Subject: Powered leg for our above-knee walking studies

Hello,

Our university gait laboratory needs a battery-powered prosthetic leg, right side, with a driven knee and a driven ankle. Passive legs can't lift a wearer up a stair, and that is what we want to study. We expect to build four a year.

The wearer weighs up to 85 kg, and walking pushes back with about 1,000 N. The structure should bear twice that without yielding. The drives themselves must reach 90 N m at the knee and 100 N m at the ankle in a stumble or on a steep stair. In level walking the ankle sees about 105 N m at each step, at 10° of toe-up. The knee must bend from straight to 100°, and swing at 330°/s or more with little load. The ankle needs 15° toe-up and 40° toe-down. Our controller needs both joint angles and the load along the shank, up to 1,000 N.

Ready to wear, with its shoe, the leg should weigh 4.6 kg. Between knee and shoe it may be 105 mm wide, wires apart. For our first wearer the top of the pyramid adapter stands 523 mm above the foot's sole; later wearers are taller, and we don't want new joints for each. The adapter must be the standard male pyramid, for receivers up to 48 mm wide. The foot is a size 27 in an ordinary running shoe.

Our chargers suit 37 V packs. Walking takes about 66 W on average, and we need 1.7 hours of it. If power fails, the knee must not fold freely.

It is used in dry rooms and on stairs, with lint about, and grease must stay off clothes.

Our own small machine shop will build it. It has no budget for moulds or dies, and can't lay up composites. Please aim for US$15,000 a leg in parts and shop time.

Regards,
The gait laboratory

## Design

**1. What each joint is asked for**

Three cases size the leg: the 90 and 100 N m peaks, the 105 N m that the ankle sees at every step, and 1,000 N on the ball of the foot. The peaks are rare, so they set strength. The step sets wear and heat.

**2. Motors across the shank, gearing down its length**

A motor and reducer in line with the knee is the obvious layout. But a 64 mm motor beside a 48 mm pyramid base is 112 mm before any gearing, against 105 allowed. A ball screw down the shank is slim, but over a 100° bend its crank keeps only cos 50° = 64% of its lever at both ends.

So each motor lies parallel to its joint, lower or higher in the shank, and drives it through belt and chains, whose lever is constant. Strain wave reducers would also strain the price; chain teeth can be cut on the shop's own mill. Knee and ankle share one drive, the ankle's turned half round, so most wheels, shafts and cups are made in pairs.

The motor is a bought 200 W brushless type, 30 by 64 mm. Push-off at 45 N m and an assumed 200°/s is 157 W.

**3. 197:1 in three steps**

- Multi-V belt, 14 to 91 mm pitch diameter: 6.5. The small pulley is 13 mm across, the least this belt section bends round.
- Single chain, 10 to 66 teeth: 6.6.
- Double chain, 10 to 46 teeth: 4.6.

Idle speed at 37 V is 12,800 rpm × 6 / 197.3 = 389°/s. Twelve-tooth pinions would run smoother, but the output wheel would then need 55 teeth and 9 mm more radius.

The single chain would wrap its pinion by only 99°. A plain idler raises that to 132°, or 3.7 teeth.

**4. Torque against what the drive gives**

| | Knee | Ankle |
|---|---|---|
| Peak, N m | 90 | 100 |
| Motor current at 87% efficiency, A | 19 | 21 |
| Double chain's pull at 46.5 mm, kN | 1.93 | 2.15 |

The motor bears 4.7 A without end, which gives 4.7 × 0.0276 × 197.3 × 0.87 = 22 N m. The double chain should break at about 11 kN and run without end at 1.8 kN, to be confirmed with the supplier. At the peak the joint's inner bearing carries 2.9 kN of a static 4.5, and the one beside the double pinion 1.4 of 2.4.

**5. A leaf takes over half of push-off**

If the drive alone gave 105 N m at each step, the chain would see 2.26 kN, above its endless rating. A twin carbon leaf therefore works beside the ankle. A ledge on the housing meets it at 0° and bends it by about 6 N m a degree. At 10° it carries 60 N m and leaves 45 to the drive, or 0.97 kN on the chain. It goes slack when the toe points down. In swing the drive has to bend it to raise the toe past 0°, and the lasting 22 N m do so by only about 4°.

**6. Chains that stretch, in a drive that reverses**

A sprung tensioner would give way whenever the torque reverses. Both countershafts instead sit in eccentric cups with throws of 1.6 and 2.7 mm, locked by screws. A 4 mm key through the hollow shaft turns both its cups together. They take up about 1.3% of wear. The motor slides with its carrier, and a jack screw tensions the belt.

**7. Narrow beside the pyramid**

The housings are 36 mm wide over the drive and 24 mm round the joint. The knee bracket and pyramid stand beside the narrow part. Hung from the housing alone, they would load one bearing with 1,000 N × 40 mm = 40 N m. An outrigger therefore carries a second bearing beyond the bracket, 69.5 mm from the first. Polyurethane pads end each joint's travel.

**8. Weighing the wearer, and fitting taller ones**

A separate bridge joins the two units, so a taller wearer needs a new bridge and no new joints. Two 22 mm links, 64 mm apart in height, guide the knee unit on it. They take the bending: 1,000 N × 100 mm / 64 mm = 1.6 kN each. A polyurethane spring takes the lengthwise load, and a magnetic sensor reads its travel of 1.5 mm.

**9. Supply, wires and a dead battery**

1.7 h at 66 W is 112 Wh; I take a ten-cell pack of 118 Wh. It sits on the knee unit's outer face, as wheels fill the inside. The board stands on the ankle unit. All wires end there, and none crosses knee or ankle. An AWG14 pair brings the battery's current, and the motors' phases are AWG18. Without power, the board shorts the knee motor, which then damps the knee.

**10. Making**

- Shells, outriggers, brackets, motor carriers, bridge, links, load cell plates, leaf seat and clamp plates: 7075 aluminium, milled. The shells' chain and belt rooms have 3.5 mm corners for the cutter; shell floors are 1.2 mm between ribs.
- Large pulleys, middle sprockets, cups, spacers, magnet holders, joint caps: 7075, turned, then milled where they aren't round.
- Output sprockets, shafts, motor pulleys, idlers: 42CrMo4, turned. Joint shafts start as 3/4 inch hexagon bar, which saves cutting splines.
- Link pins: stainless 420, turned and ground.
- Motor sleeves: 6061, turned and anodised black.
- Baffles: PET, laser-cut. Stop pads: cut from polyurethane cord. Load spring: polyurethane, turned.
- Battery tray, battery cover and switch guard: PA12, powder-printed, as four a year pay for no mould.
- Bought: motors, belts, chains, bearings, encoders, battery, pyramid, foot shell and shoe. A composites supplier makes keel and leaf to drawing. The keel's curve needs a mould, for which there is no budget: unless a stock keel fits, the laboratory must say who pays for it.

**11. Assembly and service**

1. Press the bearings that go on at the bench, with the shaft's end on an anvil so that no force passes through the balls.
2. Fit idler, carrier and motor to the outer shell, then the outrigger with joint shaft and bracket.
3. Lay in the countershafts and close the single chain. Add baffle and large pulley, press on the last shaft bearing over the same anvil, and lay in the slack belt.
4. Press on the output sprocket, close the double chain, grease, and shut the inner shell.
5. Slide in the inner cups, then tension from the joint back to the motor.
6. Build load cell and links on the bridge, pin it to the knee unit, then to the ankle unit.
7. Fit foot, board, pack and wires. Zero the sensors and proof-load the leg.

For service, a crank puller draws the output sprocket. Once the belt is off, the motor comes out with its pulley after three screws.

**12. Check against the brief**

- Drive torque, 90 and 100 N m: to be tested. The chain has five times the strength, but motor heat is unproven. Both peaks exceed the double chain's endless rating, so it is a wear part. If the knee's breaks, the knee folds under the wearer, so it is replaced after set hours, which a fatigue test at the peaks has yet to give. The leg's release waits for that test, the toe's clearance, the lead's cover, the foot's fit, the costing and the laboratory's answers on mass and on the keel's mould.
- 105 N m at each step: to be tested, with the leaf's stiffness.
- Swing speed, 330°/s: to be tested under load; idle it is 389°/s at 37 V, but only 347 with the pack down to 33 V.
- Travel: met at the knee, 115°, and at the ankle, 45° down and 20° up, but toe-up needs the wearer's weight to bend the leaf. In swing the toe rises far less, which costs ground clearance. As a caught toe means a fall, the laboratory's controller must bend the knee further in swing; how far is to be tested in a safety harness, also with the pack low, as more bend in the same time needs more speed.
- Width, 105 mm: met, wires apart, with 94 mm from knee encoder to inner cup. That leaves 11 mm for the lead's cover.
- A battery lead that can't snag: missed. It loops some 40 mm beyond the pack, and the model has no cover for it yet. A printed cover, at most 11 mm further out than the encoder, must hold it close to the shank and enclose the board too, all but its main switch and charging socket. It must be fixed to the ankle unit alone, or it would carry load past the load cell. Still to be worked out are the cover's shape and the lead's run, which has to come in by some 30 mm and still clear the motors and their wires; the board's heat is then to be tested.
- Height, 523 mm: met, with the pyramid's top at 549 mm and the foot's sole at 26 under the heel; a taller wearer gets a new bridge and a longer cover for the lead.
- Joint angles: met; an absolute magnetic encoder faces a magnet on each joint's shaft.
- Chargers for 37 V packs: met by the ten-cell pack; the plug is to be agreed.
- Size 27 foot in a running shoe: not shown. The model's foot shell is 278 mm long, not 270, and must also house keel and leaf. The bought shell is to be measured, and the keel redrawn to suit, before the keel is ordered.
- Receivers of 48 mm: met, with 1 mm to the housing and 0.4 to the rubber plug in its port. One set screw is reached only through a port, with the knee straight.
- Mass, 4.6 kg: missed. I estimate 5.3 kg with the shoe, to be weighed. Two full drives with steel output wheels are the price of the torque. I see no cheap way to save 0.7 kg: can the study bear 5.3 kg, or would the laboratory rather have smaller drives with lower peaks?
- 1.7 hours: to be tested; 118 / 66 = 1.79 h leaves little for ageing.
- Twice the walking load: to be tested by proof load.
- Shank load to 1,000 N: to be tested; the cell should reach its stop near 1,300 N.
- Knee without power: to be tested. It yields slowly and doesn't lock, and only while belt and both chains hold, so the knee's belt and single chain need set hours from the fatigue test too.
- Grease and lint: missed at the board, which stands bare without the lead's cover. Elsewhere closed shells, a sealed hub bearing and an O-ring at the joint keep grease in and lint out, to be tested. The cups' key holes are open, so the countershafts' bearings must be ordered with seals, as must the outriggers'. The board's cover will keep off lint but not water, so the leg is for dry rooms only.
- US$15,000: not costed. Shared drives, bought chains, bar stock and printed covers serve it, but suppliers' prices and shop hours must be added up before release.

design.py (build123d, millimetres) builds the pieces and their assembly, and ends with product, the parts list, where each made piece names the folder of its shop programs. Part 1 of 4:

FILE: design.py
"""Powered knee and ankle prosthesis, right leg: at each joint a 200 W motor, a multi-V belt, a single and a double chain, 197:1."""
import math
from collections import namedtuple
from functools import cache

from build123d import *


def polar(start, length, angle, across=0):
    """The point that lies length along, and across to the left of, the heading angle."""
    c, s = math.cos(math.radians(angle)), math.sin(math.radians(angle))
    return (start[0] + length * c - across * s, start[1] + length * s + across * c)


def turned(point, angle):
    return polar((0, 0), point[0], angle, point[1])


# ---------------------------------------------------------------- the leg
SHORTEST_BUILD = 500  # foot shell's underside to the pyramid's top
WEARER_RISE = 23  # the bridge's foot is made to suit the wearer
FOOT_H = 70
HEEL_H = 26
PYRAMID_TOP = 38
ANKLE_Z = HEEL_H + FOOT_H
KNEE_Z = HEEL_H + SHORTEST_BUILD + WEARER_RISE - PYRAMID_TOP
SPLIT_X = 27  # parting face of the shells, inward of the pyramid
FOOT_X = 18
KNEE_EXTENSION, KNEE_FLEXION = 5, 115
TOE_UP, TOE_DOWN = 20, 45
PEAK_TORQUES = (90, 100)  # N m at knee and ankle, for a stumble or a steep stair; a walking step asks about 45 of each drive, as the foot's leaf adds 60

# A unit is drawn in side view: the joint at the origin, the drive toward -y, z from the parting face to the wearer's inner side.
KNEE = Location(Plane((SPLIT_X, 0, KNEE_Z), (0, 1, 0), (1, 0, 0)))
FOOT = Location(Plane((SPLIT_X, 0, ANKLE_Z), (0, 1, 0), (1, 0, 0)))
ANKLE = FOOT * Rot(0, 0, 180)
UNITS = (KNEE, ANKLE)
FLIP, UPWARD, DOWNWARD = Rot(180, 0, 0), Rot(-90, 0, 0), Rot(90, 0, 0)

# ---------------------------------------------------------------- screws
PITCH = {2.5: 0.45, 3: 0.5, 4: 0.7, 5: 0.8, 6: 1, 22: 1}
CLEARANCE = {2.5: 2.9, 3: 3.4, 4: 4.5, 5: 5.5, 6: 6.6}
CAP_HEAD = {3: (5.5, 2.5)}  # ISO 4762: head, key
BUTTON_KEY = {2.5: 1.5, 3: 2, 4: 2.5, 5: 3, 6: 4}
SINK = 2.24  # ISO 10642 head, in diameters
DRILL_PAST = 3  # pitches of drilled hole under a thread
LEAD_IN = 0.4
DOWEL_D, DOWEL_L, DOWEL_DEPTH = 3, 8, 5
DOWEL_TIGHT, DOWEL_FREE = DOWEL_D - 0.02, DOWEL_D + 0.02

# ---------------------------------------------------------------- the drive
Chain = namedtuple("Chain", "pitch roller pin pin_l inner plate_t plate_h waist tooth_w links")
SINGLE = Chain(4.7625, 2.48, 1.6, 7.3, 3.2, 0.72, 4.3, 3.2, 2.8, 72)  # 15H, 3/16 inch, heavy series
DOUBLE = Chain(6.35, 3.3, 2.3, 8.6, 3.2, 1, 5.8, 4.4, 2.8, 54)  # 25H-2, heavy series
DOUBLE_SPACING = DOUBLE.inner + 4 * DOUBLE.plate_t
PINION_TEETH, MIDDLE_TEETH, OUTPUT_TEETH = 10, 66, 46
TOOTH_SEAT_PLAY, TOOTH_RELIEF, TOOTH_RELIEF_H = 0.05, 0.125, 0.4  # ISO 606 side relief, in pitches: off each side of the tip, and down the tooth
MOTOR_PULLEY_R, PULLEY_R = 6.5, 45  # section PH bends round 13 at the least
BELT_RIBS, RIB_PITCH, RIB_DEPTH, RIB_TIP, RIB_ROOT, BELT_BACK = 6, 1.6, 1.1, 0.5, 1.3, 1  # section PH, 40 degree grooves
RATIO = OUTPUT_TEETH * MIDDLE_TEETH / PINION_TEETH ** 2 * (PULLEY_R + BELT_BACK / 2) / (MOTOR_PULLEY_R + BELT_BACK / 2)  # 197
MOTOR_AMPS, TORQUE_CONSTANT, MOTOR_RPM, EFFICIENCY = 4.7, 0.0276, 12800, 0.87  # current without end, N m an amp, idle speed at 37 V
DOUBLE_CENTRES, DOUBLE_HEADING = 73.3, -90
SINGLE_CENTRES, SINGLE_HEADING = 65.5, -69
BELT_CENTRES, BELT_HEADING = 61.3, -49  # the 307 belt is stretched by 0.8%, to 150 N a span
MOTOR_SLIDE = (-5, 5)  # from a belt that passes slack over the large pulley's ribs to a taut one behind chains that are worn out
JOINT = (0, 0)
SECOND = polar(JOINT, DOUBLE_CENTRES, DOUBLE_HEADING)
FIRST = polar(SECOND, SINGLE_CENTRES, SINGLE_HEADING)
MOTOR = polar(FIRST, BELT_CENTRES, BELT_HEADING)
MOTOR_START, MOTOR_END = (polar(MOTOR, slide, BELT_HEADING) for slide in MOTOR_SLIDE)
IDLER = (40.9, -123.2)  # on the strand that is slack when the knee extends and the ankle pushes off
SINGLE_Z, DOUBLE_Z, BELT_Z = -5.5, 7.3, 8.5
RIBS_Z = [BELT_Z + (k - (BELT_RIBS - 1) / 2) * RIB_PITCH for k in range(BELT_RIBS)]

Bearing = namedtuple("Bearing", "bore inner_ring outside width")
FIRST_BEARING = Bearing(8, 11.5, 19, 6)  # 698, at both ends of the first shaft: 0.26 kN at the peak, static rating 0.9
SHAFT_BEARING = Bearing(8, 12.5, 22, 7)  # 608, by the middle sprocket: 0.56 kN of 1.4
PINION_BEARING = Bearing(12, 17.1, 28, 8)  # 6001, by the double pinion: 1.4 kN of 2.4
HUB_BEARING = Bearing(25, 30.4, 42, 9)  # 6905, on the output sprocket: 2.9 kN of 4.5 with the wearer's weight off centre
JOINT_BEARING = Bearing(17, 21.2, 30, 7)  # 6903, in the outrigger: 1.6 kN of 2.6
PULLEY_BEARING = Bearing(8, 9.8, 14, 4)  # MR148, at both ends of the motor pulley: 0.13 kN of 0.39
IDLER_BEARING = Bearing(5, 8.5, 16, 5)  # 625 with C3 play, pressed onto a dowel in the outer shell
BEARING_PRESS, BEARING_SLIP = 0.008, 0.02  # k5 journals, M6 in the outriggers; cups and inner shells, G7, slide off their bearings
BOND_GAP = 0.02  # for retaining compound, as under the hub bearing, whose journal no grinding wheel reaches
HUB_SEAT_D, EAR_SEAT_D, CARRIER_SEAT_D = HUB_BEARING.outside + BEARING_SLIP, JOINT_BEARING.outside - BEARING_PRESS, PULLEY_BEARING.outside + BEARING_SLIP
SHAFT_SHOULDERS = (-10, 16)
SHAFT_HUB_R, SHAFT_HEX, SHAFT_BORE, HEX_PLAY, END_PLAY = 6, 9, 4.8, 0.04, 0.1  # a hexagon with this play is bedded in retaining compound, which leaves no lash
COLLAR_R, COLLAR_T, NECK_R, NECK_W = 7, 1.1, 5, 2  # the necks clear the single chain's plates
PINION_FILLET = 0.5  # beside the pinions' hardened rows
MIDDLE_SEAT, PULLEY_SEAT = -1.5, 8  # shoulders that the two wheels lie against
WHEEL_HUB_R, WHEEL_NOSE_R, PULLEY_NOSE_R = 8.5, 6.2, 5.8
SPOKES, MIDDLE_SPOKE_W, MIDDLE_RIM_R, OUTPUT_WINDOWS = 6, 6.5, 45, (27.5, 23.5)  # the output sprocket's holes: pitch radius, diameter
PULLEY_W, PULLEY_RIM_R, PULLEY_WEB, PULLEY_SPOKE_W = 11, 42.5, 2, 4.5
PULLEY_BEARINGS_Z, PULLEY_SHOULDER_R, PULLEY_SHOULDER_T = (-0.8, 13.8), 4.5, 0.3
IDLER_R, IDLER_HUB_R, IDLER_LIP, IDLER_BOSS_R, IDLER_LAND_R = 10.5, 9.2, 1, 6, 4
IDLER_Z, IDLER_PIN_L, IDLER_PIN_TIGHT = SINGLE_Z - IDLER_BEARING.width / 2, 12, IDLER_BEARING.bore - 0.02

JOINT_BAR, JOINT_HEX, JOINT_SHAFT_BORE, HEX_BORE, HEX_BORE_START = 19.05, 18.8, 14, 16, 4  # 3/4 inch hexagon bar, its flats ground to size
OUTPUT_HUB_Z, OUTPUT_HUB_R, OUTPUT_RIM_R, OUTPUT_GROOVE_R = (-4, 5.1), 14.3, 41, 42.8
HEX_PRESS, PULLER_D, PULLER_THREAD = 0.02, 22, 7.5  # the output sprocket is pressed on dry, and a crank puller, M22 x 1, draws it off
SEAL_D, SEAL_CORD, SEAL_Z, SEAL_GROOVE_R, SEAL_GROOVE_W, SEAL_BORE = 26, 1.5, -1.5, 13.2, 2, 29
JOINT_SPACER_T, JOINT_SPACER_R = 1.5, 13
INNER_BEARING_Z = 8
BRACKET_ENDS = KNEE_BRACKET_END, FOOT_BRACKET_END = -52, -14.5
EAR_R, EAR_T, EAR_GAP, LIP_BORE = 21, 10, 0.5, 26
ENCODER_T, ENCODER_FLANGE_T, ENCODER_SCREWS, ENCODER_THREAD, MAGNET_D, MAGNET_T = 4, 1.5, [(-18, 0), (18, 0)], 7.5, 6, 3
HOLDER_R, HOLDER_T, HOLDER_SPIGOT = 8, 2, 4
CAP_R, CAP_T, CAP_BORE, CAP_SPIGOT, CAP_PRESS = 18, 1.2, 33, 3.5, 0.06

MOTOR_D, MOTOR_L, MOTOR_PILOT_D, MOTOR_SHAFT_D, MOTOR_SHAFT_L, MOTOR_FLAT, MOTOR_FLAT_L = 30, 64, 13, 5, 21, 2.2, 8
MOTOR_WELL_D = 30.4
MOTOR_SCREWS = [polar((0, 0), 11, a) for a in (60, 180, 300)]
SLEEVE_R, SLEEVE_ROOT_R, SLEEVE_L, SLEEVE_FINS, SLEEVE_GROOVE, SLEEVE_GAP = 20, 16, 50, 11, 4, 0.5

# The motor's carrier is drawn about the motor, with x the way that it slides.
CARRIER = Pos(*MOTOR) * Rot(0, 0, BELT_HEADING)
CARRIER_R, CARRIER_T, CARRIER_EYE_R, CARRIER_TOP = 15.1, 2.5, 8.2, PULLEY_BEARINGS_Z[1] + PULLEY_BEARING.width
TONGUE, TONGUE_R, TONGUE_T, TONGUE_PLAY = [(-10.5, 0), (-4, -8.7), (5, -8.7), (5, 8.7), (-4, 8.7)], 3.5, 2.9, 0.1
CARRIER_POST, CARRIER_POST_FACE, CARRIER_WINDOW_R = [(-7.5, 7, 3), (-11.5, 0, -3.5), (-7.5, -7, 3)], -5.5, 2.2
CARRIER_TAIL, TAIL_SCREW_SEAT, TAIL_SCREW_BORE = (-14.5, 0, 5), 1, 5.9  # the tail covers the slot, and passes with its screw under the large pulley
JACK_LUG, JACK_LUG_W, JACK_LUG_TOP, JACK_Z, JACK_TIP, JACK_SUNK = (13.5, 19), 6.5, 9.5, 6.3, 14, 2
KNEE_JACK_L, ANKLE_JACK_L, ANKLE_NOSE_R = 14, 16, 14

Cup = namedtuple("Cup", "shaft heading throw bore bearing")
SECOND_THROW, FIRST_THROW = 1.6, 2.7  # the shafts move on by 2.8 and 4.7, which takes up 1.3% of wear in both chains
SECOND_OUTER_CUP = Cup(SECOND, DOUBLE_HEADING, SECOND_THROW, 28, SHAFT_BEARING)
SECOND_INNER_CUP = Cup(SECOND, DOUBLE_HEADING, SECOND_THROW, 34, PINION_BEARING)
FIRST_CUP = Cup(FIRST, SINGLE_HEADING, FIRST_THROW, 28, FIRST_BEARING)
OUTER_CUPS, INNER_CUPS = (SECOND_OUTER_CUP, FIRST_CUP), (SECOND_INNER_CUP, FIRST_CUP)
CUP_SWING, CUP_NEW = 70, 55  # each way from the middle of its travel; where it stands with new chains
CUP_PLAY, CUP_FLANGE_W, CUP_FLANGE_T, CUP_LIP, CUP_RELIEF, CUP_END_T, CUP_KEY = 0.04, 6, 1.5, 1.5, 0.5, 2, 4.04

# ---------------------------------------------------------------- shells
INNER_FACE, OUTER_FACE, THIN_FACE = 21, -15, -3
INNER_EDGE_R, OUTER_EDGE_R = 5, 3
RIM, FLOOR, FLOOR_R, POCKET_R = 2, 1.2, 2.286, 3.5
BOSS_T, BOSS_WALL, SCREW_BOSS_R, RIB_W, JOINT_RIBS, JOINT_RIB_W = 5, 2.5, 4.2, 7, 6, 3
JOINT_R, SECOND_R, FIRST_R, MOTOR_R, MOTOR_ROOM_R = 52.5, 56, 49, 18, 16.5  # the side view follows the wheels over their travel
DIVIDER_AT, BAFFLE_T, BAFFLE_LIP, BAFFLE_HOLE = (17.5, 20), 0.5, 0.8, 19.5
CHANNEL_W, CHANNEL_END_R = 9, 14
WAIST = (57, -42, 8)
ROOF_SLOPE = 16.5  # where the outer shell steps down to the narrow end
RIM_SCREW_SEAT, RIM_COUNTERBORE, RIM_THREAD = -10.5, 6, 6.5
MOUNT_ROWS = (-48, -146)
MOUNTS = [(x, y) for y in MOUNT_ROWS for x in (-17, 45)]  # for the main board
TRAY_MOUNTS = [(-25, MOUNT_ROWS[0]), (37, MOUNT_ROWS[0]), (-4, -156), (37, -115)]
NOSE_SCREW = (80, -162, 4.5)  # the rim passes round it, clear of the belt
PORT_Z, PORT_D, PORT_DEPTH, BELT_PORT_Y, BELT_PORT_D = 13.4, 4, 12, -147, 9  # the belt's port takes the tension meter's microphone
KEY_PORTS = [polar(MOTOR, x + MOTOR_SLIDE[1] / 2, BELT_HEADING, y) for x, y in MOTOR_SCREWS]  # over the motor's screws
RESISTOR_AT, RESISTOR_SIZE, RESISTOR_HOLE_X, RESISTOR_LEG_L, RESISTOR_PITCH = (25, -167), (21, 16, 5), 5.3, 6, 10.2  # TO-247, on the ankle's outer shell

# ---------------------------------------------------------------- outriggers, brackets and stops
KNEE_PAD_D, KNEE_PAD_L, KNEE_PAD_AT, ANKLE_PAD_D, ANKLE_PAD_L, ANKLE_PAD_AT = 10, 26, -32, 14, 10, 16
CUSHION, FLEXION_CUSHION = 5, 6  # degrees that a pad gives, under 35 N m or more, until flat metal faces meet
BARREL_R, CRADLE_R = 15.5, 16.5
DECK_Y, DECK_FRONT, DECK_BACK = 18, -39, 9  # the knee bracket's top, under the pyramid
DECK_HOLLOW, DECK_HOLLOW_D = (-13.5, 11.5), 7
PYRAMID_BASE, PYRAMID_BASE_T, PYRAMID_HOLES, PYRAMID_HEAD, PYRAMID_THREAD = 48, 5, 36, 11, 12  # standard four-hole male pyramid: countersunk M6 on a 36 mm square
PYRAMID_AT = ((DECK_FRONT + DECK_BACK) / 2, DECK_Y, (KNEE_BRACKET_END + OUTPUT_HUB_Z[0]) / 2)
SOCKET_PORT, SOCKET_PORT_D = (PYRAMID_AT[0], 30), 16  # with the knee straight, a 4 mm key passes both shells and a window of the sprocket to the inner set screw of a receiver up to 48 wide
PYRAMID_SCREWS = [(PYRAMID_AT[0] + a * PYRAMID_HOLES / 2, PYRAMID_AT[2] + b * PYRAMID_HOLES / 2) for a in (-1, 1) for b in (-1, 1)]
BEAM_TOP, BEAM_BOTTOM, BEAM_NOSE, BEAM_NOSE_R, BEAM_HEEL, BEAM_BACK = 4, -31, -41, 4, -12, 22
KNEE_PADS = [turned((KNEE_PAD_AT, BEAM_TOP - KNEE_PAD_D / 2), -CUSHION), turned((DECK_BACK + KNEE_PAD_D / 2, DECK_Y + PYRAMID_BASE_T / 2), -KNEE_FLEXION)]
BEAM_HOLLOW, BEAM_HOLLOW_DEPTH = [(-25.5, -9.5, 5.2), (-12.5, -22.5, 5.5), (-1, -23.5, 5.2), (0, 0, -18.2)], 34
GUSSET_R, GUSSET_LAND = 9.525, 0.8
OUTRIGGER_THREAD = 8.5
KNEE_OUTRIGGER_SCREWS, KNEE_OUTRIGGER_DOWELS = [(-30, -8), (-20, -17), (-9, -26.5), (4, -26.5)], [(-2.5, -22), (-23, -3)]
ANKLE_OUTRIGGER_SCREWS, ANKLE_OUTRIGGER_DOWELS = [(-24, -34), (24, -34), (-9, -26.5), (9, -26.5)], [(-14, -35), (14, -35)]
EAR_WINDOWS, EAR_WINDOW_D = [(-17, -19), (0, -32.5), (17, -19)], 9

# ---------------------------------------------------------------- bridge, clamp and load cell, in the knee's side view
BRIDGE_W, BRIDGE_Z = 16, (INNER_FACE + OUTER_FACE) / 2
BRIDGE_FACES = (BRIDGE_Z - BRIDGE_W / 2, BRIDGE_Z + BRIDGE_W / 2)
POST_FRONT, POST_BACK, POST_TOP, POST_EDGE_R = -61, -44, -144.5, 3.5
POST_GAP, POST_PLAY = 3, 0.5  # to the knee unit, above it and at each side
SHELF_Y, TAIL_R = -183.5, 7.5
TAIL_WINDOW = [(-2, -199, 7.5), (17, -209, 3.5)]
YOKE_W, YOKE_TOP = 28, -183  # the post flares at 45 degrees into a yoke, which stands on the ankle unit's cheeks
LINK_L, LINK_R, LINK_W, LINK_EYE_W, LINK_PLAY = 22, 6.5, 24, 6.5, 0.05
PIN_D, PIN_PLAY, PIN_PRESS, PIN_PRESS_L = 6, 0.01, 0.03, 3.5
BUSH_D, BUSH_L, LONG_BUSH_L, BUSH_FLANGE_D, BUSH_FLANGE_T, BUSH_PLAY = 8, 3, 7, 12, 1, 0.025  # ISO 3547, as pressed in
EYE_POCKET_W, FORK_GAP_W, SLOT_W = (width + 2 * (BUSH_FLANGE_T + LINK_PLAY) for width in (LINK_EYE_W, BRIDGE_W, LINK_W))
EYE_POCKET_H, EYE_POCKET_DEPTH, SMALL_CORNER_R = 15.6, 6.8, 2.1  # in the post; beyond the pin
FORK_W, FORK_GAP_DEPTH, FORK_ROOT_R = FORK_GAP_W + 2 * PIN_PRESS_L, 10, 3.048  # the lower link, over its ears; beyond the pin
SLOT_TOP, SLOT_Z = POST_TOP + POST_GAP, (BRIDGE_Z - SLOT_W / 2, BRIDGE_Z + SLOT_W / 2)
THROAT_END, THROAT_Z = -41, (BRIDGE_FACES[0] - POST_PLAY, BRIDGE_FACES[1] + POST_PLAY)  # the slot's narrow front, beside the post
KNEE_PINS = [(-30.5, -154), (56, -218)]  # 1000 N on the ball of the foot load each link with 1.6 kN, and the pivots drag with about 5% of the load
BRIDGE_PINS = [(x - LINK_L, y) for x, y in KNEE_PINS]
CHEEK_R, CHEEK_BOTTOM = 10, -181
ANKLE_TOP, ANKLE_SILL, ANKLE_SLOT_FLOOR = -214, -206.5, -200  # in the ankle's own side view
ANKLE_SLOT_Z = (BRIDGE_FACES[0], BRIDGE_FACES[1] + END_PLAY)
YOKE_Y, BRIDGE_BOTTOM = ANKLE_Z - KNEE_Z - ANKLE_TOP, ANKLE_Z - KNEE_Z - ANKLE_SLOT_FLOOR + 0.2
CROSS_PIN_D, CROSS_PIN_L, CROSS_PIN_DROP = 6, 30, 7
CROSS_PIN_TIGHT, CROSS_PIN_FREE = CROSS_PIN_D - 0.02, CROSS_PIN_D + 0.02
CROSS_PINS, BRIDGE_BOLT = [(x, YOKE_Y - CROSS_PIN_DROP) for x in (-54, -18)], (-33, YOKE_Y - 8)  # heel strike loads the pins with 1.9 and 2.9 kN, in double shear
WINDOW_TOP, WINDOW_FLOOR, GAP_H, GAP_DEPTH = -190, CROSS_PINS[0][0] - 1, 5, 11  # the yoke's window, and the gap over the clamp
CLAMP_W, CLAMP_H, CLAMP_T, CLAMP_EDGE_R, CLAMP_GAP = 15.6, 17, 7, 2.5, 0.8
CLAMP_TOP, CLAMP_FRONT = WINDOW_TOP - GAP_H, WINDOW_FLOOR - CLAMP_T
CLAMP_SCREW_Y, CLAMP_SCREW_PITCH, CLAMP_THREAD = -202, 7.8, 10.5
CELL_X, CELL_BOTTOM_H, CELL_SWING, CELL_STOP_R, SHOULDER_D, SHOULDER_L, SHOULDER_THREAD = -30, 2.5, 4, 4.5, 6, 16, 9.5
LOAD_SPRING_D, LOAD_SPRING_BORE, LOAD_SPRING_H, LOAD_CONE, LOAD_CREST, LOAD_PRELOAD = 20, 9.6, 6.5, 1.2, 0.3, 0.3
CELL_BOTTOM_Y = SHELF_Y + CELL_BOTTOM_H
CELL_TOP_Y = (CELL_BOTTOM_Y + LOAD_SPRING_H - LOAD_PRELOAD, SHELF_Y + SHOULDER_L)
CELL_STOP_H = LOAD_SPRING_H - LOAD_PRELOAD - LINK_L * math.sin(math.radians(CELL_SWING))
CELL_TOP_SCREWS = [(CELL_X + side * 6.5, sum(CELL_TOP_Y) / 2) for side in (-1, 1)]
SENSOR_X, SENSOR_SIZE, SENSOR_LEAD_AT, LOAD_MAGNET_D, LOAD_MAGNET_T = -15, (7, 14, 3), (6, -192), 4, 2

# ---------------------------------------------------------------- foot, in side view about the ankle
FOOT_Z = FOOT_X - SPLIT_X
KEEL_TOP, KEEL_T, BALL_TOP, BALL_T = -54, 7, -69, 6
KEEL_PLAN = [(42, 0, 21), (-40, 0, 23), (-140, 0, 30)]
KEEL_SCREWS, KEEL_SCREW_Z, KEEL_THREAD = (-27, -9, 9, 24), -12, 10
KEEL_PLATE_X, KEEL_PLATE_W, KEEL_PLATE_T = (-36, 33), 24, 4.5
FOOT_BASE_H, FOOT_BASE_END, HORN_R, HORN_W = 15, -20, 2, 17
FOOT_WINDOWS, FOOT_WINDOW_D = [(-27, -16), (-4, -27), (21, -26)], 21
FOOT_HOLLOWS, FOOT_HOLLOW_D = [(-18, -46), (0, -46), (16.5, -46), (-23, -34)], 7.5
LEAF_ROOT, LEAF_SLOPE, LEAF_FREE, LEAF_HELD, LEAF_Z = (-137, -49), 19, 91, 26, -6
LEAF_W, LEAF_GAP, LEAF_TAPER = 48, 0.3, [(0, 3.3), (37, 2.6), (66, 1.8), (80, 1.6), (LEAF_FREE, 1.4)]  # each of two blades: place and thickness
LEAF_T = 2 * LEAF_TAPER[0][1] + LEAF_GAP
LEDGE_AT, LEDGE_R, LEDGE_END, LEDGE_THREAD = 85, 6, -13, 8.5
LEDGE = turned(polar(LEAF_ROOT, LEDGE_AT, LEAF_SLOPE, LEDGE_R), 180)
LEAF_SCREW_AT, LEAF_SCREWS_Z, LEAF_CLAMP_SIZE, LEAF_CLAMP_T = -20, (-13.5, -4.5, 4.5, 13.5), (12, 36), 3  # full toe-up pulls each screw with 1.9 kN, half its preload
LEAF_SEAT_BACK, LEAF_SEAT_W, SEAT_NOSE_R, SEAT_WINDOW, SEAT_WINDOW_D = -115, 40, 8, (-129.5, -63), 7
SEAT_SCREW_X, SEAT_SCREWS_Z, TOE_PLATE_SIZE, TOE_PLATE_T = -139, (-12, 0, 12), (20, 38), 3.5

# ---------------------------------------------------------------- shoe: y, half width, bottom, top
UPPER_ROWS = [(82, 9, 34, 108), (78, 21, 27, 122), (68, 33, 23, 132), (50, 40, 23, 138), (20, 41, 21, 140), (-15, 41, 19, 138), (-45, 42, 17, 127), (-70, 41, 15, 108),
              (-90, 41, 14, 89), (-110, 42, 11, 73), (-130, 42, 8.5, 63), (-150, 39, 9, 57), (-170, 34, 14, 53), (-185, 26, 20, 49), (-196, 16, 25, 45), (-202, 6, 30, 40)]
SOLE_ROWS = [(89, 9, 14, 30), (85, 23, 7, 36), (74, 37, 2, 40), (52, 44, 0, 41), (20, 45, 0, 39), (-15, 43, 0, 34), (-50, 42, 0, 31), (-85, 44, 0, 30),
             (-120, 46, 0, 28), (-150, 43, 4, 27), (-172, 37, 9, 28), (-188, 28, 15, 31), (-198, 18, 20, 35), (-204, 7, 26, 38)]
TREAD = [(95, 16), (72, 6), (52, 4), (-120, 4), (-150, 6), (-172, 11), (-190, 17), (-210, 26)]  # y, z along the outsole's top
VAMP_PANEL, THROAT = [(-21, -152, 6), (0, -172, 19), (21, -152, 6)], [(5, -55, 17), (1, -131, 8)]  # from above: the mesh between the overlays, and the opening under the lace
TOE_TAB, TOE_TAB_START = [(-24, 2, 0), (24, 2, 0), (18, 22, -6), (0, 30, 10), (-18, 22, -6)], 183  # from the front: the outsole wraps over the toe
TOE_VENTS = [[(side * 24, -177, 2.5), (side * 19, -187, 2.5)] for side in (-1, 1)]
SIDE_PANELS = [[(-112, 34, 3), (-98, 34, 3), (-84, 62, 3), (-94, 56, 3)], [(-82, 36, 3), (-58, 38, 3), (-56, 76, 3), (-70, 72, 3)], [(-42, 40, 3), (20, 46, 3), (0, 66, 3), (-42, 74, 3)]]
UPPER_WALL, FOOT_SHELL_WALL, FOOT_SHELL_SOLE, FOOT_SHELL_DROP = 3, 3, 4.5, 8
KEEL_CATCHES = [[(58, 36.5), (65, 36.5), (65, 20), (90, 20), (90, 62), (58, 42)], [(-164, 31), (-164, 70), (-200, 70), (-200, 15), (-172, 15), (-172, 29), (-166, 29)]]  # y, z at heel and toe
KEEL_BED = [(-200, 10), (90, 10), (90, 39), (-100, 26.5), (-200, 26.5)]  # the foot shell fits the keel's sides up to here
WAIST_Z, COLLAR_Z, INSTEP_Y, COLLAR_PINCH, COLLAR_LEAN = 45, 90, -60, 0.21, 5  # between these heights the shoe leans to the wearer's inner side, and narrows behind the instep
COLLAR, COLLAR_ROLL_R = [(-78, 93), (-62, 95), (-42, 94), (-15, 90), (15, 86), (45, 85), (62, 87), (73, 91), (80, 94)], 3.5  # y, z along the padded roll
TONGUE_ROWS = [(-143, 55, 15, 11, 2.5), (-128, 60.5, 22, 15, 2.8), (-110, 69.5, 33, 18, 2.8), (-92, 83, 42, 20, 3), (-80, 94, 55, 21, 4), (-75.5, 102, 70, 20, 4),
               (-74, 107, 80, 16, 3.5), (-73.5, 110, 85, 8, 2)]  # y, z, slope, half width, half thickness
TONGUE_CAMBER = 0.01
EYELETS = [(-134, 12), (-121, 13), (-108, 14), (-96, 15), (-86, 16)]  # y, half spacing
LACE_D = 3.6
LACE_TAIL = [(0, -86, 9), (14, -93, 10), (25, -104, 5), (34, -117, 3), (41, -113, 3), (39, -100, 3), (32, -84, 4)]  # x, y, height off the upper
LACE_LOOP = [(-17, -84, 106), (-27, -80, 121), (-43, -77, 129), (-61, -76, 128), (-68, -77, 120), (-57, -79, 112), (-36, -84, 111), (-18, -92, 105), (-25, -94, 86), (-40, -103, 58)]

# ---------------------------------------------------------------- battery pack and board
PACK_OUTLINE = [(-45, -13, 7), (-42, -166, 10), (6, -166, 10), (28, -164, -10), (34, -144, 10), (34, -44, 10), (-14, -24, -10)]
PACK_BACK, PACK_FACE, PACK_WALL, PACK_EDGE_R, PACK_PLAY = -19, -63.2, 1.6, 6, 0.3
PACK_TAPER_Y, PACK_TAPER = -72, 9
PACK_SCREW_Z, PACK_SCREWS = -25.5, [(-52, -112, -1), (-52, -144, -1), (44, -60, 1), (44, -139, 1)]  # x, y, side
BATTERY_SIZE, BATTERY_AT, BATTERY_GAP = (76, 106, 37), (-4, -95), 2
TRAY_WINDOW, TRAY_WINDOW_AT, TRAY_RIM_H, TRAY_POCKET_H, TRAY_POCKET_W = (40, 88), (-2, -97), 6, 28, 32
BATTERY_PAD_SIZE, BATTERY_PAD_T, TRAY_PADS, COVER_PADS_Y = (66, 12), 3, [(-33, -89), (25.5, -89)], (-80, -132)
GROMMET_AT, GROMMET_HOLE, GROMMET_BORE, LEAD_TIE_AT, LEAD_TIE_HEADING = (44, -104, -31), 12, 9, (44, -124, -53), 45
TIE_BRIDGES = [(-22, -78), (-22, -126)]
BOARD_SIZE, BOARD_T, BOARD_CORNER_R, BOARD_SPACER_L = (82, 106), 1.6, 6, 8
VOLTS, PLUGS_Y, PLUG_PITCH = 37, 20, 19  # the battery's plug, with a motor's plug above and below it
BRAKE_OHMS = 10  # 177 W at 42.1 V; a step downstairs gives it 100 J at most, which warm the ankle's shells by 0.25 K
SWITCH_AT, GUARD_WELL, GUARD_WALL, GUARD_H = (-33.5, -7.5), (9.6, 5.4), 1.5, 10.5
PLUG_PEGS, PLUG_PEG_D = [(-3.2, PLUGS_Y + side * 6.2) for side in (-1, 1)], 3  # Mega-Fit header
BOARD_CENTRE = tuple(sum(p[k] for p in MOUNTS) / len(MOUNTS) for k in (0, 1))
BOARD_HOLES = [(x - BOARD_CENTRE[0], BOARD_CENTRE[1] - y) for x, y in MOUNTS]
BOARD = ANKLE * Pos(*BOARD_CENTRE, OUTER_FACE - BOARD_SPACER_L) * FLIP


# ================================================================ shared features
def tangent(a, b):
    """Ends and outward heading of the straight from circle a to circle b, going anticlockwise; a negative radius is a hollow."""
    heading = math.degrees(math.atan2(b[1] - a[1], b[0] - a[0]) - math.acos((a[2] - b[2]) / math.dist(a[:2], b[:2])))
    return polar(a, a[2], heading), polar(b, b[2], heading), heading


def straights(circles):
    return [tangent(a, b) for a, b in zip(circles, [*circles[1:], circles[0]])]


def wrap(*circles):
    """The outline of a string drawn anticlockwise round circles (x, y, radius)."""
    runs = straights(circles)
    with BuildSketch() as sketch:
        with BuildLine():
            for circle, before, after in zip(circles, [runs[-1], *runs], runs):
                if circle[2]:
                    sweep_angle = (after[2] - before[2]) % 360 - 360 * (circle[2] < 0)
                    ThreePointArc(before[1], polar(circle, circle[2], before[2] + sweep_angle / 2), after[0])
                Line(after[0], after[1])
        make_face()
    return sketch.sketch


def corners(sketch):
    """The vertices at which an outline has a kink."""
    found = []
    for vertex in sketch.vertices():
        a, b = (e.tangent_at(t) for e in sketch.edges() for t in (0, 1) if (e @ t - Vector(vertex)).length < 1e-4)
        if a.cross(b).length > 0.02:
            found.append(vertex)
    return found


def milled():
    """Rounds the open sketch's corners to the pocket radius."""
    offset(amount=-POCKET_R)
    offset(amount=POCKET_R)


def layer(sketch, z0, z1, mode=Mode.ADD):
    extrude(Pos(0, 0, z0) * sketch, amount=z1 - z0, dir=(0, 0, 1), mode=mode)


def section(profile):
    """The half section (radius, z) of a turned piece."""
    with BuildSketch(Plane.XZ) as sketch:
        Polygon(*profile, align=None)
    return sketch.sketch


def places(points, z, facing=Rot(0, 0, 0)):
    return [Pos(*point[:2], z) * facing for point in points]


def drilled(d, depth):
    Cylinder(d / 2, depth, align=(Align.CENTER, Align.CENTER, Align.MAX), mode=Mode.SUBTRACT)


def sunk(d):
    """A 90 degree countersink, d across at the face."""
    Cone(d / 8, d / 2, 3 * d / 8, align=(Align.CENTER, Align.CENTER, Align.MAX), mode=Mode.SUBTRACT)


def seat(d, depth):
    """A bore with its lead-in."""
    drilled(d, depth)
    Cone(d / 2 - LEAD_IN, d / 2 + LEAD_IN, 2 * LEAD_IN, align=(Align.CENTER, Align.CENTER, Align.MAX), mode=Mode.SUBTRACT)


def tapped(d, depth):
    drilled(d, depth)
    drilled(d - PITCH[d], depth + DRILL_PAST * PITCH[d])


def countersunk(d, depth):
    drilled(CLEARANCE[d], depth)
    sunk(SINK * d)


def hexagon(across_flats):
    with BuildSketch() as sketch:
        RegularPolygon(across_flats / 2, 6, major_radius=False)
    return sketch.sketch


def windows(pitch_r, d):
    with BuildSketch() as sketch:
        with PolarLocations(pitch_r, SPOKES):
            Circle(d / 2)
    return sketch.sketch


def between_spokes(rim_r, width):
    with BuildSketch() as sketch:
        Circle(rim_r)
        with PolarLocations(0, SPOKES // 2):
            Rectangle(3 * rim_r, width, mode=Mode.SUBTRACT)
        fillet(corners(sketch), 5)
    return sketch.sketch


def ring(inner_r, outer_r, at=(0, 0)):
    with BuildSketch() as sketch:
        with Locations(at):
            Circle(outer_r)
            if inner_r:
                Circle(inner_r, mode=Mode.SUBTRACT)
    return sketch.sketch


# ================================================================ shells
def in_ankle(point):
    """A point of the knee's side view, in the ankle's."""
    return (-point[0], ANKLE_Z - KNEE_Z - point[1])


def cup_centre(cup):
    return polar(cup.shaft, -cup.throw, cup.heading + 90 + CUP_NEW)


def cup_screws(*cups):
    return [polar(cup_centre(cup), 0, cup.heading, side * (cup.bore + CUP_FLANGE_W) / 2) for cup in cups for side in (-1, 1)]


# outline, roof (the end of the wide part), room, outer_room and pad_hollows are circles to wrap; each dowel shares the boss of the screw of the same number.
# The ports are height and side: one oils the double chain, one, at the back, the single chain, and one shows whether the belt's edge runs true.
Housing = namedtuple("Housing", "outline roof room outer_room pad_hollows screws dowels mounts jack_l recess_start double_port single_port sight_port")
FIRST_END = (*polar(cup_centre(FIRST_CUP), FIRST_THROW, SINGLE_HEADING + 90 - CUP_SWING), FIRST_R)
MOTOR_WALL = (*polar(MOTOR, JACK_TIP + KNEE_JACK_L - MOTOR_R, BELT_HEADING), MOTOR_R)
ANKLE_PINS, ANKLE_BOLT = [in_ankle(p) for p in CROSS_PINS], in_ankle(BRIDGE_BOLT)
ANKLE_CHEEK = [(2.5, -201, -8), (*ANKLE_PINS[1], CROSS_PIN_DROP), (58, ANKLE_TOP + 4, 4), (*polar(MOTOR, JACK_TIP + ANKLE_JACK_L - ANKLE_NOSE_R, BELT_HEADING), ANKLE_NOSE_R)]
WAISTS = [(side * WAIST[0], WAIST[1], -WAIST[2]) for side in (-1, 1)]
EAVES = [(*polar(SECOND, SECOND_R, 90 + side * ROOF_SLOPE, side * 80), 0) for side in (1, -1)]
KNEE_CALF = [(*SECOND, SECOND_R), (-45, SLOT_TOP + 7, 7), (-28.5, SLOT_TOP - 4, -4), FIRST_END, (*MOTOR_END, MOTOR_R - 0.5), NOSE_SCREW]
ANKLE_CALF = [(*SECOND, SECOND_R), FIRST_END, (15, -187, 8), (*MOTOR_END, MOTOR_ROOM_R), (*KEY_PORTS[0], 8), NOSE_SCREW]
KNEE_HOUSING = Housing(
    outline=[(*JOINT, JOINT_R), (*SECOND, SECOND_R), (-32, POST_TOP, 20), (CELL_TOP_SCREWS[0][0], CHEEK_BOTTOM + CHEEK_R, CHEEK_R), (-4, CHEEK_BOTTOM - 8, -8),
             (*KNEE_PINS[1], CHEEK_R), MOTOR_WALL, NOSE_SCREW],
    roof=[EAVES[1], (*SECOND, SECOND_R), (*JOINT, -CRADLE_R), (-22, BEAM_TOP - 5, 5), (-90, BEAM_TOP, 0)],
    room=[(*JOINT, JOINT_R), *KNEE_CALF],
    outer_room=[(52.5, -37, 7), (*SECOND, SECOND_R), (*JOINT, -CRADLE_R), (-23, BEAM_TOP - 6, 6), (6 - JOINT_R, BEAM_TOP - 6, 6), *KNEE_CALF],
    pad_hollows=[[(-45.5, -9, 4), (-45.5, -23, 4), (-36, -40, 4), (-20.5, -40, 4), (-22, -31, 4)], [(13, -40, 4), (42, -40, 4), (42, -34, 4), (20, -29, 4)]],
    screws=[(-49, -117), (67.5, -98), (-49.5, -35), (55.5, -36), (45, -194.5), NOSE_SCREW[:2]],
    dowels=[(-49, -123), (66.5, -92)],
    mounts=TRAY_MOUNTS, jack_l=KNEE_JACK_L, recess_start=BEAM_TOP, double_port=(-4, -1), single_port=(-64, 1), sight_port=(-102, -1))
ANKLE_HOUSING = Housing(
    outline=[(*JOINT, JOINT_R), WAISTS[0], (*SECOND, SECOND_R), FIRST_END, *ANKLE_CHEEK, NOSE_SCREW, (*SECOND, SECOND_R), WAISTS[1]],
    roof=[EAVES[1], (*SECOND, SECOND_R), EAVES[0]],
    room=[(*JOINT, JOINT_R), WAISTS[0], *ANKLE_CALF, (*SECOND, SECOND_R), WAISTS[1]],
    outer_room=ANKLE_CALF,
    pad_hollows=[],
    screws=[(-31.5, -126), (60, -95), (-45, -35), (45, -35), (38, -194), NOSE_SCREW[:2]],
    dowels=[(-29, -131.5), (58.5, -89)],
    mounts=[*MOUNTS, RESISTOR_AT], jack_l=ANKLE_JACK_L, recess_start=-12, double_port=(-37, 1), single_port=(-102, -1), sight_port=(-106, 1))
HOUSINGS = (KNEE_HOUSING, ANKLE_HOUSING)


def on_rim(housing, y, side, z):
    """The place on a shell's rim at height y, looking outward."""
    a, b, heading = next(run for run in straights(housing.outline) if (run[0][1] - y) * (run[1][1] - y) < 0 and run[0][0] * side > 0)
    return Pos(a[0] + (b[0] - a[0]) * (y - a[1]) / (b[1] - a[1]), y, z) * Rot(0, 0, heading) * Rot(0, 90, 0)


def oil_ports(housing):
    """In the inner shell, then in the outer one."""
    return [on_rim(housing, *housing.double_port, PORT_Z), on_rim(housing, *housing.single_port, SINGLE_Z)]


def sight_port(housing):
    return on_rim(housing, *housing.sight_port, PORT_Z)


def belt_port(housing):
    return on_rim(housing, BELT_PORT_Y, 1, BELT_Z)


def jack_screw(housing, above=0):
    return CARRIER * Pos(JACK_TIP + housing.jack_l + above, 0, JACK_Z) * Rot(0, 90, 0)


SOCKET_PORTS = [Pos(*SOCKET_PORT, THIN_FACE) * FLIP, Pos(*SOCKET_PORT, INNER_FACE)]


def knee_outline():
    return wrap(*KNEE_HOUSING.outline)

def ankle_outline():
    """With the ledge that presses on the foot's leaf spring."""
    with BuildSketch() as sketch:
        add(wrap(*ANKLE_HOUSING.outline))
        add(wrap((*LEDGE, LEDGE_R), (LEDGE[0] - 30, LEDGE[1] - 22, LEDGE_R + 4)))
        fillet(corners(sketch), POCKET_R)
    return sketch.sketch


def wide_part(housing, outline):
    """Where the outer shell stands at its full width."""
    with BuildSketch() as sketch:
        add(outline)
        add(wrap(*housing.roof, (-90, -250, 0), (90, -250, 0)), mode=Mode.INTERSECT)
        milled()
    return sketch.sketch


def link_slot(front=-80):
    """The gap between the knee unit's cheeks, in which bridge, links and load cell lie."""
    with BuildSketch() as sketch:
        Polygon((front, SLOT_TOP), (front, -240), (100, -240), (100, MOTOR_WALL[1] + 10), (MOTOR[0], MOTOR_WALL[1] + 10), (FIRST[0], SLOT_TOP), align=None)
        add(wrap(FIRST_END, MOTOR_WALL, NOSE_SCREW), mode=Mode.SUBTRACT)
        fillet([v for v in corners(sketch) if abs(v.X) < 75], POCKET_R)
    return sketch.sketch


def bridge_slot():
    """The gap between the ankle unit's cheeks, in which the bridge's foot and the clamp lie behind a sill."""
    sill, over = 0.5 - CLAMP_FRONT, ANKLE_TOP - 15
    return wrap((-10, ANKLE_SLOT_FLOOR, 0), (-10, over, 0), (85, over, 0), (85, ANKLE_SILL, 0), (sill, ANKLE_SILL, 0), (sill - POCKET_R, ANKLE_SLOT_FLOOR - POCKET_R, POCKET_R))


def inside(circles, wall):
    return wrap(*[(x, y, r - wall) for x, y, r in circles])


def screw_bosses(housing):
    with BuildSketch() as sketch:
        for screw_at, dowel_at in zip(housing.screws, housing.dowels):
            add(wrap((*screw_at, SCREW_BOSS_R), (*dowel_at, SCREW_BOSS_R - 0.5)))
        with Locations(*housing.screws[len(housing.dowels):]):
            Circle(SCREW_BOSS_R)
    return sketch.sketch


def band(origin, heading, start, end):
    """Square to the heading, from start to end along it."""
    return wrap(*[(*polar(origin, along, heading, across), 0) for along, across in ((start, -90), (end, -90), (end, 90), (start, 90))])


def belt_side(gap):
    """All that lies more than gap beyond the middle of the bent rib between double chain and belt."""
    with BuildSketch() as sketch:
        for heading, start in zip((SINGLE_HEADING, DOUBLE_HEADING), DIVIDER_AT):
            add(band(SECOND, heading, start + gap, 200 - gap))
    return sketch.sketch


def motor_pad(housing, inset=0):
    """The solid nose of the outer shell, round the motor's well, the carrier's tail and the two screws beside them."""
    (x0, y0), (x1, y1), r = *housing.screws[-2:], SCREW_BOSS_R - inset
    tail = (*polar(MOTOR_START, CARRIER_TAIL[0], BELT_HEADING), CARRIER_TAIL[2] + RIM - inset)
    return wrap(tail, (x0, y0, r), (x0, y0 - 40, r), (x1 + 40, y0, r), (x1, y1, r))


def cup_bosses(cups):
    with BuildSketch() as sketch:
        for cup in cups:
            add(wrap(*[circle for screw_at in cup_screws(cup) for circle in ((*screw_at, RIB_W / 2), (*cup_centre(cup), cup.bore / 2 + BOSS_WALL))]))
    return sketch.sketch


JOINT_BOSS_R = HUB_BEARING.outside / 2 + BOSS_WALL


def inner_rooms(housing, bosses=False):
    """One for the double chain and one for the belt, with a rib between. With bosses: their floor round the bosses and the ribs that tie the joint's boss to the rim."""
    with BuildSketch() as sketch:
        add(inside(housing.room, RIM))
        add(screw_bosses(housing), mode=Mode.SUBTRACT)
        add(belt_side(-RIM / 2) - belt_side(RIM / 2), mode=Mode.SUBTRACT)
        if bosses:
            add(cup_bosses(INNER_CUPS), mode=Mode.SUBTRACT)
            Circle(JOINT_BOSS_R, mode=Mode.SUBTRACT)
            with PolarLocations(0, JOINT_RIBS, DOUBLE_HEADING):
                Rectangle(DOUBLE_CENTRES, JOINT_RIB_W, align=(Align.MIN, Align.CENTER), mode=Mode.SUBTRACT)
        milled()
    return sketch.sketch


def baffle_outline(housing, play=0):
    with BuildSketch() as sketch:
        add(inside(housing.room, RIM - BAFFLE_LIP + play))
        add(belt_side(play), mode=Mode.INTERSECT)
        add(motor_pad(housing, 2 * BAFFLE_LIP - play), mode=Mode.SUBTRACT)
        milled()
    return sketch.sketch


def outer_room(housing, ribs=False):
    """For the single chain. With ribs: what is left of the floor between bosses, ribs and the outrigger's pad."""
    with BuildSketch() as sketch:
        add(inside(housing.outer_room, RIM))
        add(screw_bosses(housing), mode=Mode.SUBTRACT)
        add(motor_pad(housing), mode=Mode.SUBTRACT)
        if ribs:
            with Locations((0, MOUNT_ROWS[0] - RIB_W / 2)):
                Rectangle(3 * SECOND_R, 2 * SECOND_R, align=(Align.CENTER, Align.MIN), mode=Mode.SUBTRACT)
            with Locations((0, MOUNT_ROWS[1])):
                Rectangle(4 * FIRST_R, RIB_W, mode=Mode.SUBTRACT)
            with Locations(MOUNTS[3]):
                Rectangle(FIRST_R, FIRST_R, align=(Align.MIN, Align.MAX), mode=Mode.SUBTRACT)
            add(cup_bosses(OUTER_CUPS), mode=Mode.SUBTRACT)
            add(wrap((*IDLER, IDLER_BOSS_R), (IDLER[0], MOUNT_ROWS[1], IDLER_BOSS_R)), mode=Mode.SUBTRACT)
            for (x, y), row in [(SECOND, MOUNT_ROWS[0]), *[(mount, MOUNT_ROWS[1]) for mount in housing.mounts if mount[1] not in MOUNT_ROWS]]:
                add(wrap((x, y, RIB_W / 2), (x, row, RIB_W / 2)), mode=Mode.SUBTRACT)
            for hollow in housing.pad_hollows:
                add(wrap(*hollow))
        milled()
    return sketch.sketch


def idler_land():
    """It bears on the inner ring of the idler's bearing only."""
    return ring(0, IDLER_LAND_R, IDLER)


def motor_well():
    return wrap((*MOTOR_START, MOTOR_WELL_D / 2), (*MOTOR_END, MOTOR_WELL_D / 2))


def tongue_slot():
    return wrap(*[(*polar(MOTOR, x + MOTOR_SLIDE[x > 0], BELT_HEADING, y), TONGUE_R + TONGUE_PLAY) for x, y in TONGUE])


def jack_room():
    """Flared, to clear the fillets at the lug's root."""
    mouth, end = (polar(motor, JACK_LUG[1] - JACK_LUG_W / 2, BELT_HEADING) for motor in (MOTOR, MOTOR_END))
    return wrap((*mouth, JACK_LUG_W + 0.5), (*end, JACK_LUG_W / 2 + 0.5))


def thin_room(housing):
    """Lightens the outer shell's narrow end."""
    with BuildSketch() as sketch:
        add(ring(SEAL_BORE / 2 + RIM + 1, JOINT_R - RIM))
        with Locations((0, housing.recess_start)):
            Rectangle(3 * JOINT_R, 2 * JOINT_R, align=(Align.CENTER, Align.MIN), mode=Mode.INTERSECT)
        fillet(corners(sketch), 2 * POCKET_R)
    return sketch.sketch


def chain_channel():
    """Clears the ends of the double chain's pins."""
    with BuildSketch() as sketch:
        add(wrap((*JOINT, JOINT_R - RIM), (*SECOND, CHANNEL_END_R)))
        add(wrap((*JOINT, JOINT_R - RIM - CHANNEL_W), (*SECOND, CHANNEL_END_R - CHANNEL_W)), mode=Mode.SUBTRACT)
    return sketch.sketch


def pocket(room, floor):
    """A room from the parting face to its floor, with the cutter's radius round the floor."""
    with BuildPart() as cut:
        layer(room, 0, floor)
        fillet(cut.edges().group_by(Axis.Z)[-1 if floor > 0 else 0], FLOOR_R)
    return cut.part


CARRIER_ROOM_Z, JACK_ROOM_Z = CARRIER_T + 0.5, JACK_LUG_TOP + 0.5


def inner_shell(housing, outline):
    with BuildPart() as shell:
        layer(outline, 0, INNER_FACE)
        fillet(shell.edges().group_by(Axis.Z)[-1], INNER_EDGE_R)
        add(pocket(inner_rooms(housing, bosses=True), INNER_FACE - FLOOR), mode=Mode.SUBTRACT)
        layer(inner_rooms(housing), 0, INNER_FACE - BOSS_T, Mode.SUBTRACT)
        layer(ring(0, JOINT_BOSS_R), INNER_BEARING_Z, INNER_FACE - BOSS_T)
        layer(baffle_outline(housing), 0, BAFFLE_T, Mode.SUBTRACT)
        layer(motor_well(), 0, CARRIER_ROOM_Z, Mode.SUBTRACT)
        layer(jack_room(), 0, JACK_ROOM_Z, Mode.SUBTRACT)
        with Locations(Pos(0, 0, INNER_BEARING_Z) * FLIP):
            seat(HUB_SEAT_D, HUB_BEARING.width + END_PLAY)
        with Locations((0, 0, INNER_FACE)):
            seat(CAP_BORE, INNER_FACE)
        for cup in INNER_CUPS:
            with Locations((*cup_centre(cup), INNER_FACE)):
                seat(cup.bore, BOSS_T + END_PLAY)
        with Locations(*places(cup_screws(*INNER_CUPS), INNER_FACE)):
            drilled(3, BOSS_T)
        with Locations(*places(KEY_PORTS, INNER_FACE)):
            drilled(BELT_PORT_D, BOSS_T)
        with Locations(*places(housing.screws, 0, FLIP)):
            tapped(3, RIM_THREAD)
        with Locations(*places(housing.dowels, 0, FLIP)):
            drilled(DOWEL_FREE, DOWEL_DEPTH)
        with Locations(oil_ports(housing)[0], sight_port(housing)):
            drilled(PORT_D, PORT_DEPTH)
        with Locations(belt_port(housing)):
            drilled(BELT_PORT_D, PORT_DEPTH)
        with Locations(jack_screw(housing, JACK_SUNK)):
            drilled(CLEARANCE[3], housing.jack_l - BOSS_T)
            sunk(3 * SINK + 2 * JACK_SUNK)
    return shell.part


def outer_shell(housing, outline, screws, dowels):
    pad = OUTER_FACE + BOSS_T
    with BuildPart() as shell:
        layer(wide_part(housing, outline), OUTER_FACE, THIN_FACE)
        fillet(shell.edges().group_by(Axis.Z)[0], OUTER_EDGE_R)
        layer(outline, THIN_FACE, 0)
        add(pocket(outer_room(housing, ribs=True), OUTER_FACE + FLOOR), mode=Mode.SUBTRACT)
        layer(outer_room(housing), pad, 0, Mode.SUBTRACT)
        layer(idler_land(), pad, IDLER_Z)
        with Locations((*IDLER, IDLER_Z)):
            seat(IDLER_PIN_TIGHT, IDLER_Z - OUTER_FACE)
        layer(thin_room(housing), THIN_FACE + FLOOR, 0, Mode.SUBTRACT)
        layer(chain_channel(), THIN_FACE + FLOOR, 0, Mode.SUBTRACT)
        seat(SEAL_BORE, -THIN_FACE)
        layer(motor_well(), OUTER_FACE, THIN_FACE, Mode.SUBTRACT)
        layer(tongue_slot(), THIN_FACE, 0, Mode.SUBTRACT)
        for cup in OUTER_CUPS:
            with Locations(Pos(*cup_centre(cup), OUTER_FACE) * FLIP):
                seat(cup.bore, BOSS_T)
        with Locations(*places(cup_screws(*OUTER_CUPS) + housing.mounts, pad)):
            drilled(3, BOSS_T)
        with Locations(*places(housing.screws, OUTER_FACE, FLIP)):
            drilled(CLEARANCE[3], -OUTER_FACE)
            drilled(RIM_COUNTERBORE, RIM_SCREW_SEAT - OUTER_FACE)
        with Locations(*housing.dowels):
            drilled(DOWEL_TIGHT, DOWEL_DEPTH)
        with Locations(*places(screws, pad)):
            countersunk(4, BOSS_T)
        with Locations(*places(dowels, pad)):
            drilled(DOWEL_FREE, BOSS_T)
        with Locations(oil_ports(housing)[1]):
            drilled(PORT_D, PORT_DEPTH / 2)
    return shell.part


def cheek_holes(face, facing):
    with Locations(*places(KNEE_PINS, face, facing)):
        seat(PIN_D, BOSS_T)
    with Locations(*places(CELL_TOP_SCREWS, face, facing)):
        countersunk(4, BOSS_T)


def make_knee_inner_shell():
    with BuildPart() as shell:
        add(inner_shell(KNEE_HOUSING, knee_outline()))
        layer(link_slot(), 0, THROAT_Z[1], Mode.SUBTRACT)
        layer(link_slot(THROAT_END), 0, SLOT_Z[1], Mode.SUBTRACT)
        cheek_holes(INNER_FACE, Rot(0, 0, 0))
        with Locations(SOCKET_PORTS[1]):
            drilled(SOCKET_PORT_D, BOSS_T)
    return shell.part


def make_knee_outer_shell():
    with BuildPart() as shell:
        add(outer_shell(KNEE_HOUSING, knee_outline(), KNEE_OUTRIGGER_SCREWS, KNEE_OUTRIGGER_DOWELS))
        layer(link_slot(), THROAT_Z[0], 0, Mode.SUBTRACT)
        layer(link_slot(THROAT_END), SLOT_Z[0], 0, Mode.SUBTRACT)
        cheek_holes(OUTER_FACE, FLIP)
        with Locations(SOCKET_PORTS[0]):
            drilled(SOCKET_PORT_D, BOSS_T)
    return shell.part


def make_ankle_inner_shell():
    with BuildPart() as shell:
        add(inner_shell(ANKLE_HOUSING, ankle_outline()))
        layer(bridge_slot(), 0, ANKLE_SLOT_Z[1], Mode.SUBTRACT)
        with Locations(*places(ANKLE_PINS, ANKLE_SLOT_Z[1], FLIP)):
            seat(CROSS_PIN_FREE, INNER_FACE)
        with Locations(Pos(*LEDGE) * FLIP):
            tapped(4, LEDGE_THREAD)
    return shell.part


def ledge_boss():
    """Carries the ledge on across the leaf's middle; a screw ties it to the inner shell."""
    return ring(0, LEDGE_R, LEDGE)


def make_ankle_outer_shell():
    with BuildPart() as shell:
        add(outer_shell(ANKLE_HOUSING, ankle_outline(), ANKLE_OUTRIGGER_SCREWS, ANKLE_OUTRIGGER_DOWELS))
        layer(ledge_boss(), LEDGE_END, THIN_FACE)
        with Locations(LEDGE):
            drilled(CLEARANCE[4], -LEDGE_END)
        layer(bridge_slot(), ANKLE_SLOT_Z[0], 0, Mode.SUBTRACT)
        with Locations(*places(ANKLE_PINS, OUTER_FACE, FLIP)):
            seat(CROSS_PIN_TIGHT, -OUTER_FACE)
        with Locations(Pos(*ANKLE_BOLT, OUTER_FACE) * FLIP):
            countersunk(4, -OUTER_FACE)
    return shell.part


def baffle(housing):
    """Keeps the single chain's grease off the belt."""
    with BuildPart() as sheet:
        layer(baffle_outline(housing, 0.2), 0, BAFFLE_T)
        with Locations((*cup_centre(FIRST_CUP), BAFFLE_T)):
            drilled(BAFFLE_HOLE, BAFFLE_T)
        with Locations(*places(housing.screws + housing.dowels, BAFFLE_T)):
            drilled(CLEARANCE[3], BAFFLE_T)
    return sheet.part


def make_knee_baffle():
    return baffle(KNEE_HOUSING)


def make_ankle_baffle():
    return baffle(ANKLE_HOUSING)


CAP_SPIGOT_R = (CAP_BORE + CAP_PRESS) / 2
CAP_PROFILE = [(0, 0), (CAP_SPIGOT_R - 1.5, 0), (CAP_SPIGOT_R - 1.5, -CAP_SPIGOT), (CAP_SPIGOT_R - LEAD_IN, -CAP_SPIGOT), (CAP_SPIGOT_R, 1 - CAP_SPIGOT), (CAP_SPIGOT_R, 0),
               (CAP_R, 0), (CAP_R, 0.6), (CAP_R - 1.5, CAP_T), (0, CAP_T)]


def make_joint_cap():
    with BuildPart() as cap:
        revolve(section(CAP_PROFILE), Axis.Z)
    return cap.part


def cup_top(cup):
    return cup.bearing.width + CUP_RELIEF + CUP_END_T - BOSS_T


def cup_profile(cup):
    r, flange, top = (cup.bore - CUP_PLAY) / 2, cup.bore / 2 + CUP_FLANGE_W, cup_top(cup)
    return [(0, -BOSS_T), (r - LEAD_IN, -BOSS_T), (r, LEAD_IN - BOSS_T), (r, 0), (flange, 0), (flange, CUP_FLANGE_T), (r, CUP_FLANGE_T), (r, top - LEAD_IN), (r - LEAD_IN, top), (0, top)]


def cup_slots(cup):
    with BuildSketch() as sketch:
        for angle in (0, 180):
            with BuildLine(mode=Mode.PRIVATE):
                arc = CenterArc((0, 0), (cup.bore + CUP_FLANGE_W) / 2, angle - CUP_SWING, 2 * CUP_SWING)
            SlotArc(arc, CLEARANCE[3])
    return sketch.sketch


def eccentric_cup(cup):
    """It shifts its shaft to tension the pinion's chain. A 4 mm key, passed through the hollow shaft from the inner side, turns both cups as one; two screws lock each."""
    with BuildPart() as body:
        revolve(section(cup_profile(cup)), Axis.Z)
        with Locations(Pos(cup.throw, 0, -BOSS_T) * FLIP):
            seat(cup.bearing.outside + BEARING_SLIP, cup.bearing.width + END_PLAY)
            drilled(cup.bearing.outside - 2 * CUP_LIP, cup.bearing.width + CUP_RELIEF)
        layer(Pos(cup.throw, 0) * hexagon(CUP_KEY), 0, cup_top(cup), Mode.SUBTRACT)
        layer(cup_slots(cup), 0, CUP_FLANGE_T, Mode.SUBTRACT)
    return body.part


def make_eccentric_cup():
    return eccentric_cup(FIRST_CUP)


def make_second_outer_cup():
    return eccentric_cup(SECOND_OUTER_CUP)


def make_second_inner_cup():
    return eccentric_cup(SECOND_INNER_CUP)


def tongue_outline():
    return wrap(*[(*p, TONGUE_R) for p in TONGUE])


JACK_NOSE = (JACK_LUG[1] - JACK_LUG_W / 2, 0, JACK_LUG_W / 2)
JACK_HOLE = Pos(JACK_LUG[1], 0, JACK_Z) * Rot(0, 90, 0)


def carrier_eye():
    return wrap((0, 0, CARRIER_EYE_R), *CARRIER_POST)


def carrier_flange():
    return wrap((0, 0, CARRIER_R), CARRIER_TAIL)


def with_jack_lug(outline):
    with BuildSketch() as sketch:
        add(outline)
        add(wrap((0, 0, JACK_NOSE[2]), JACK_NOSE))
        offset(amount=POCKET_R)
        offset(amount=-POCKET_R)
    return sketch.sketch
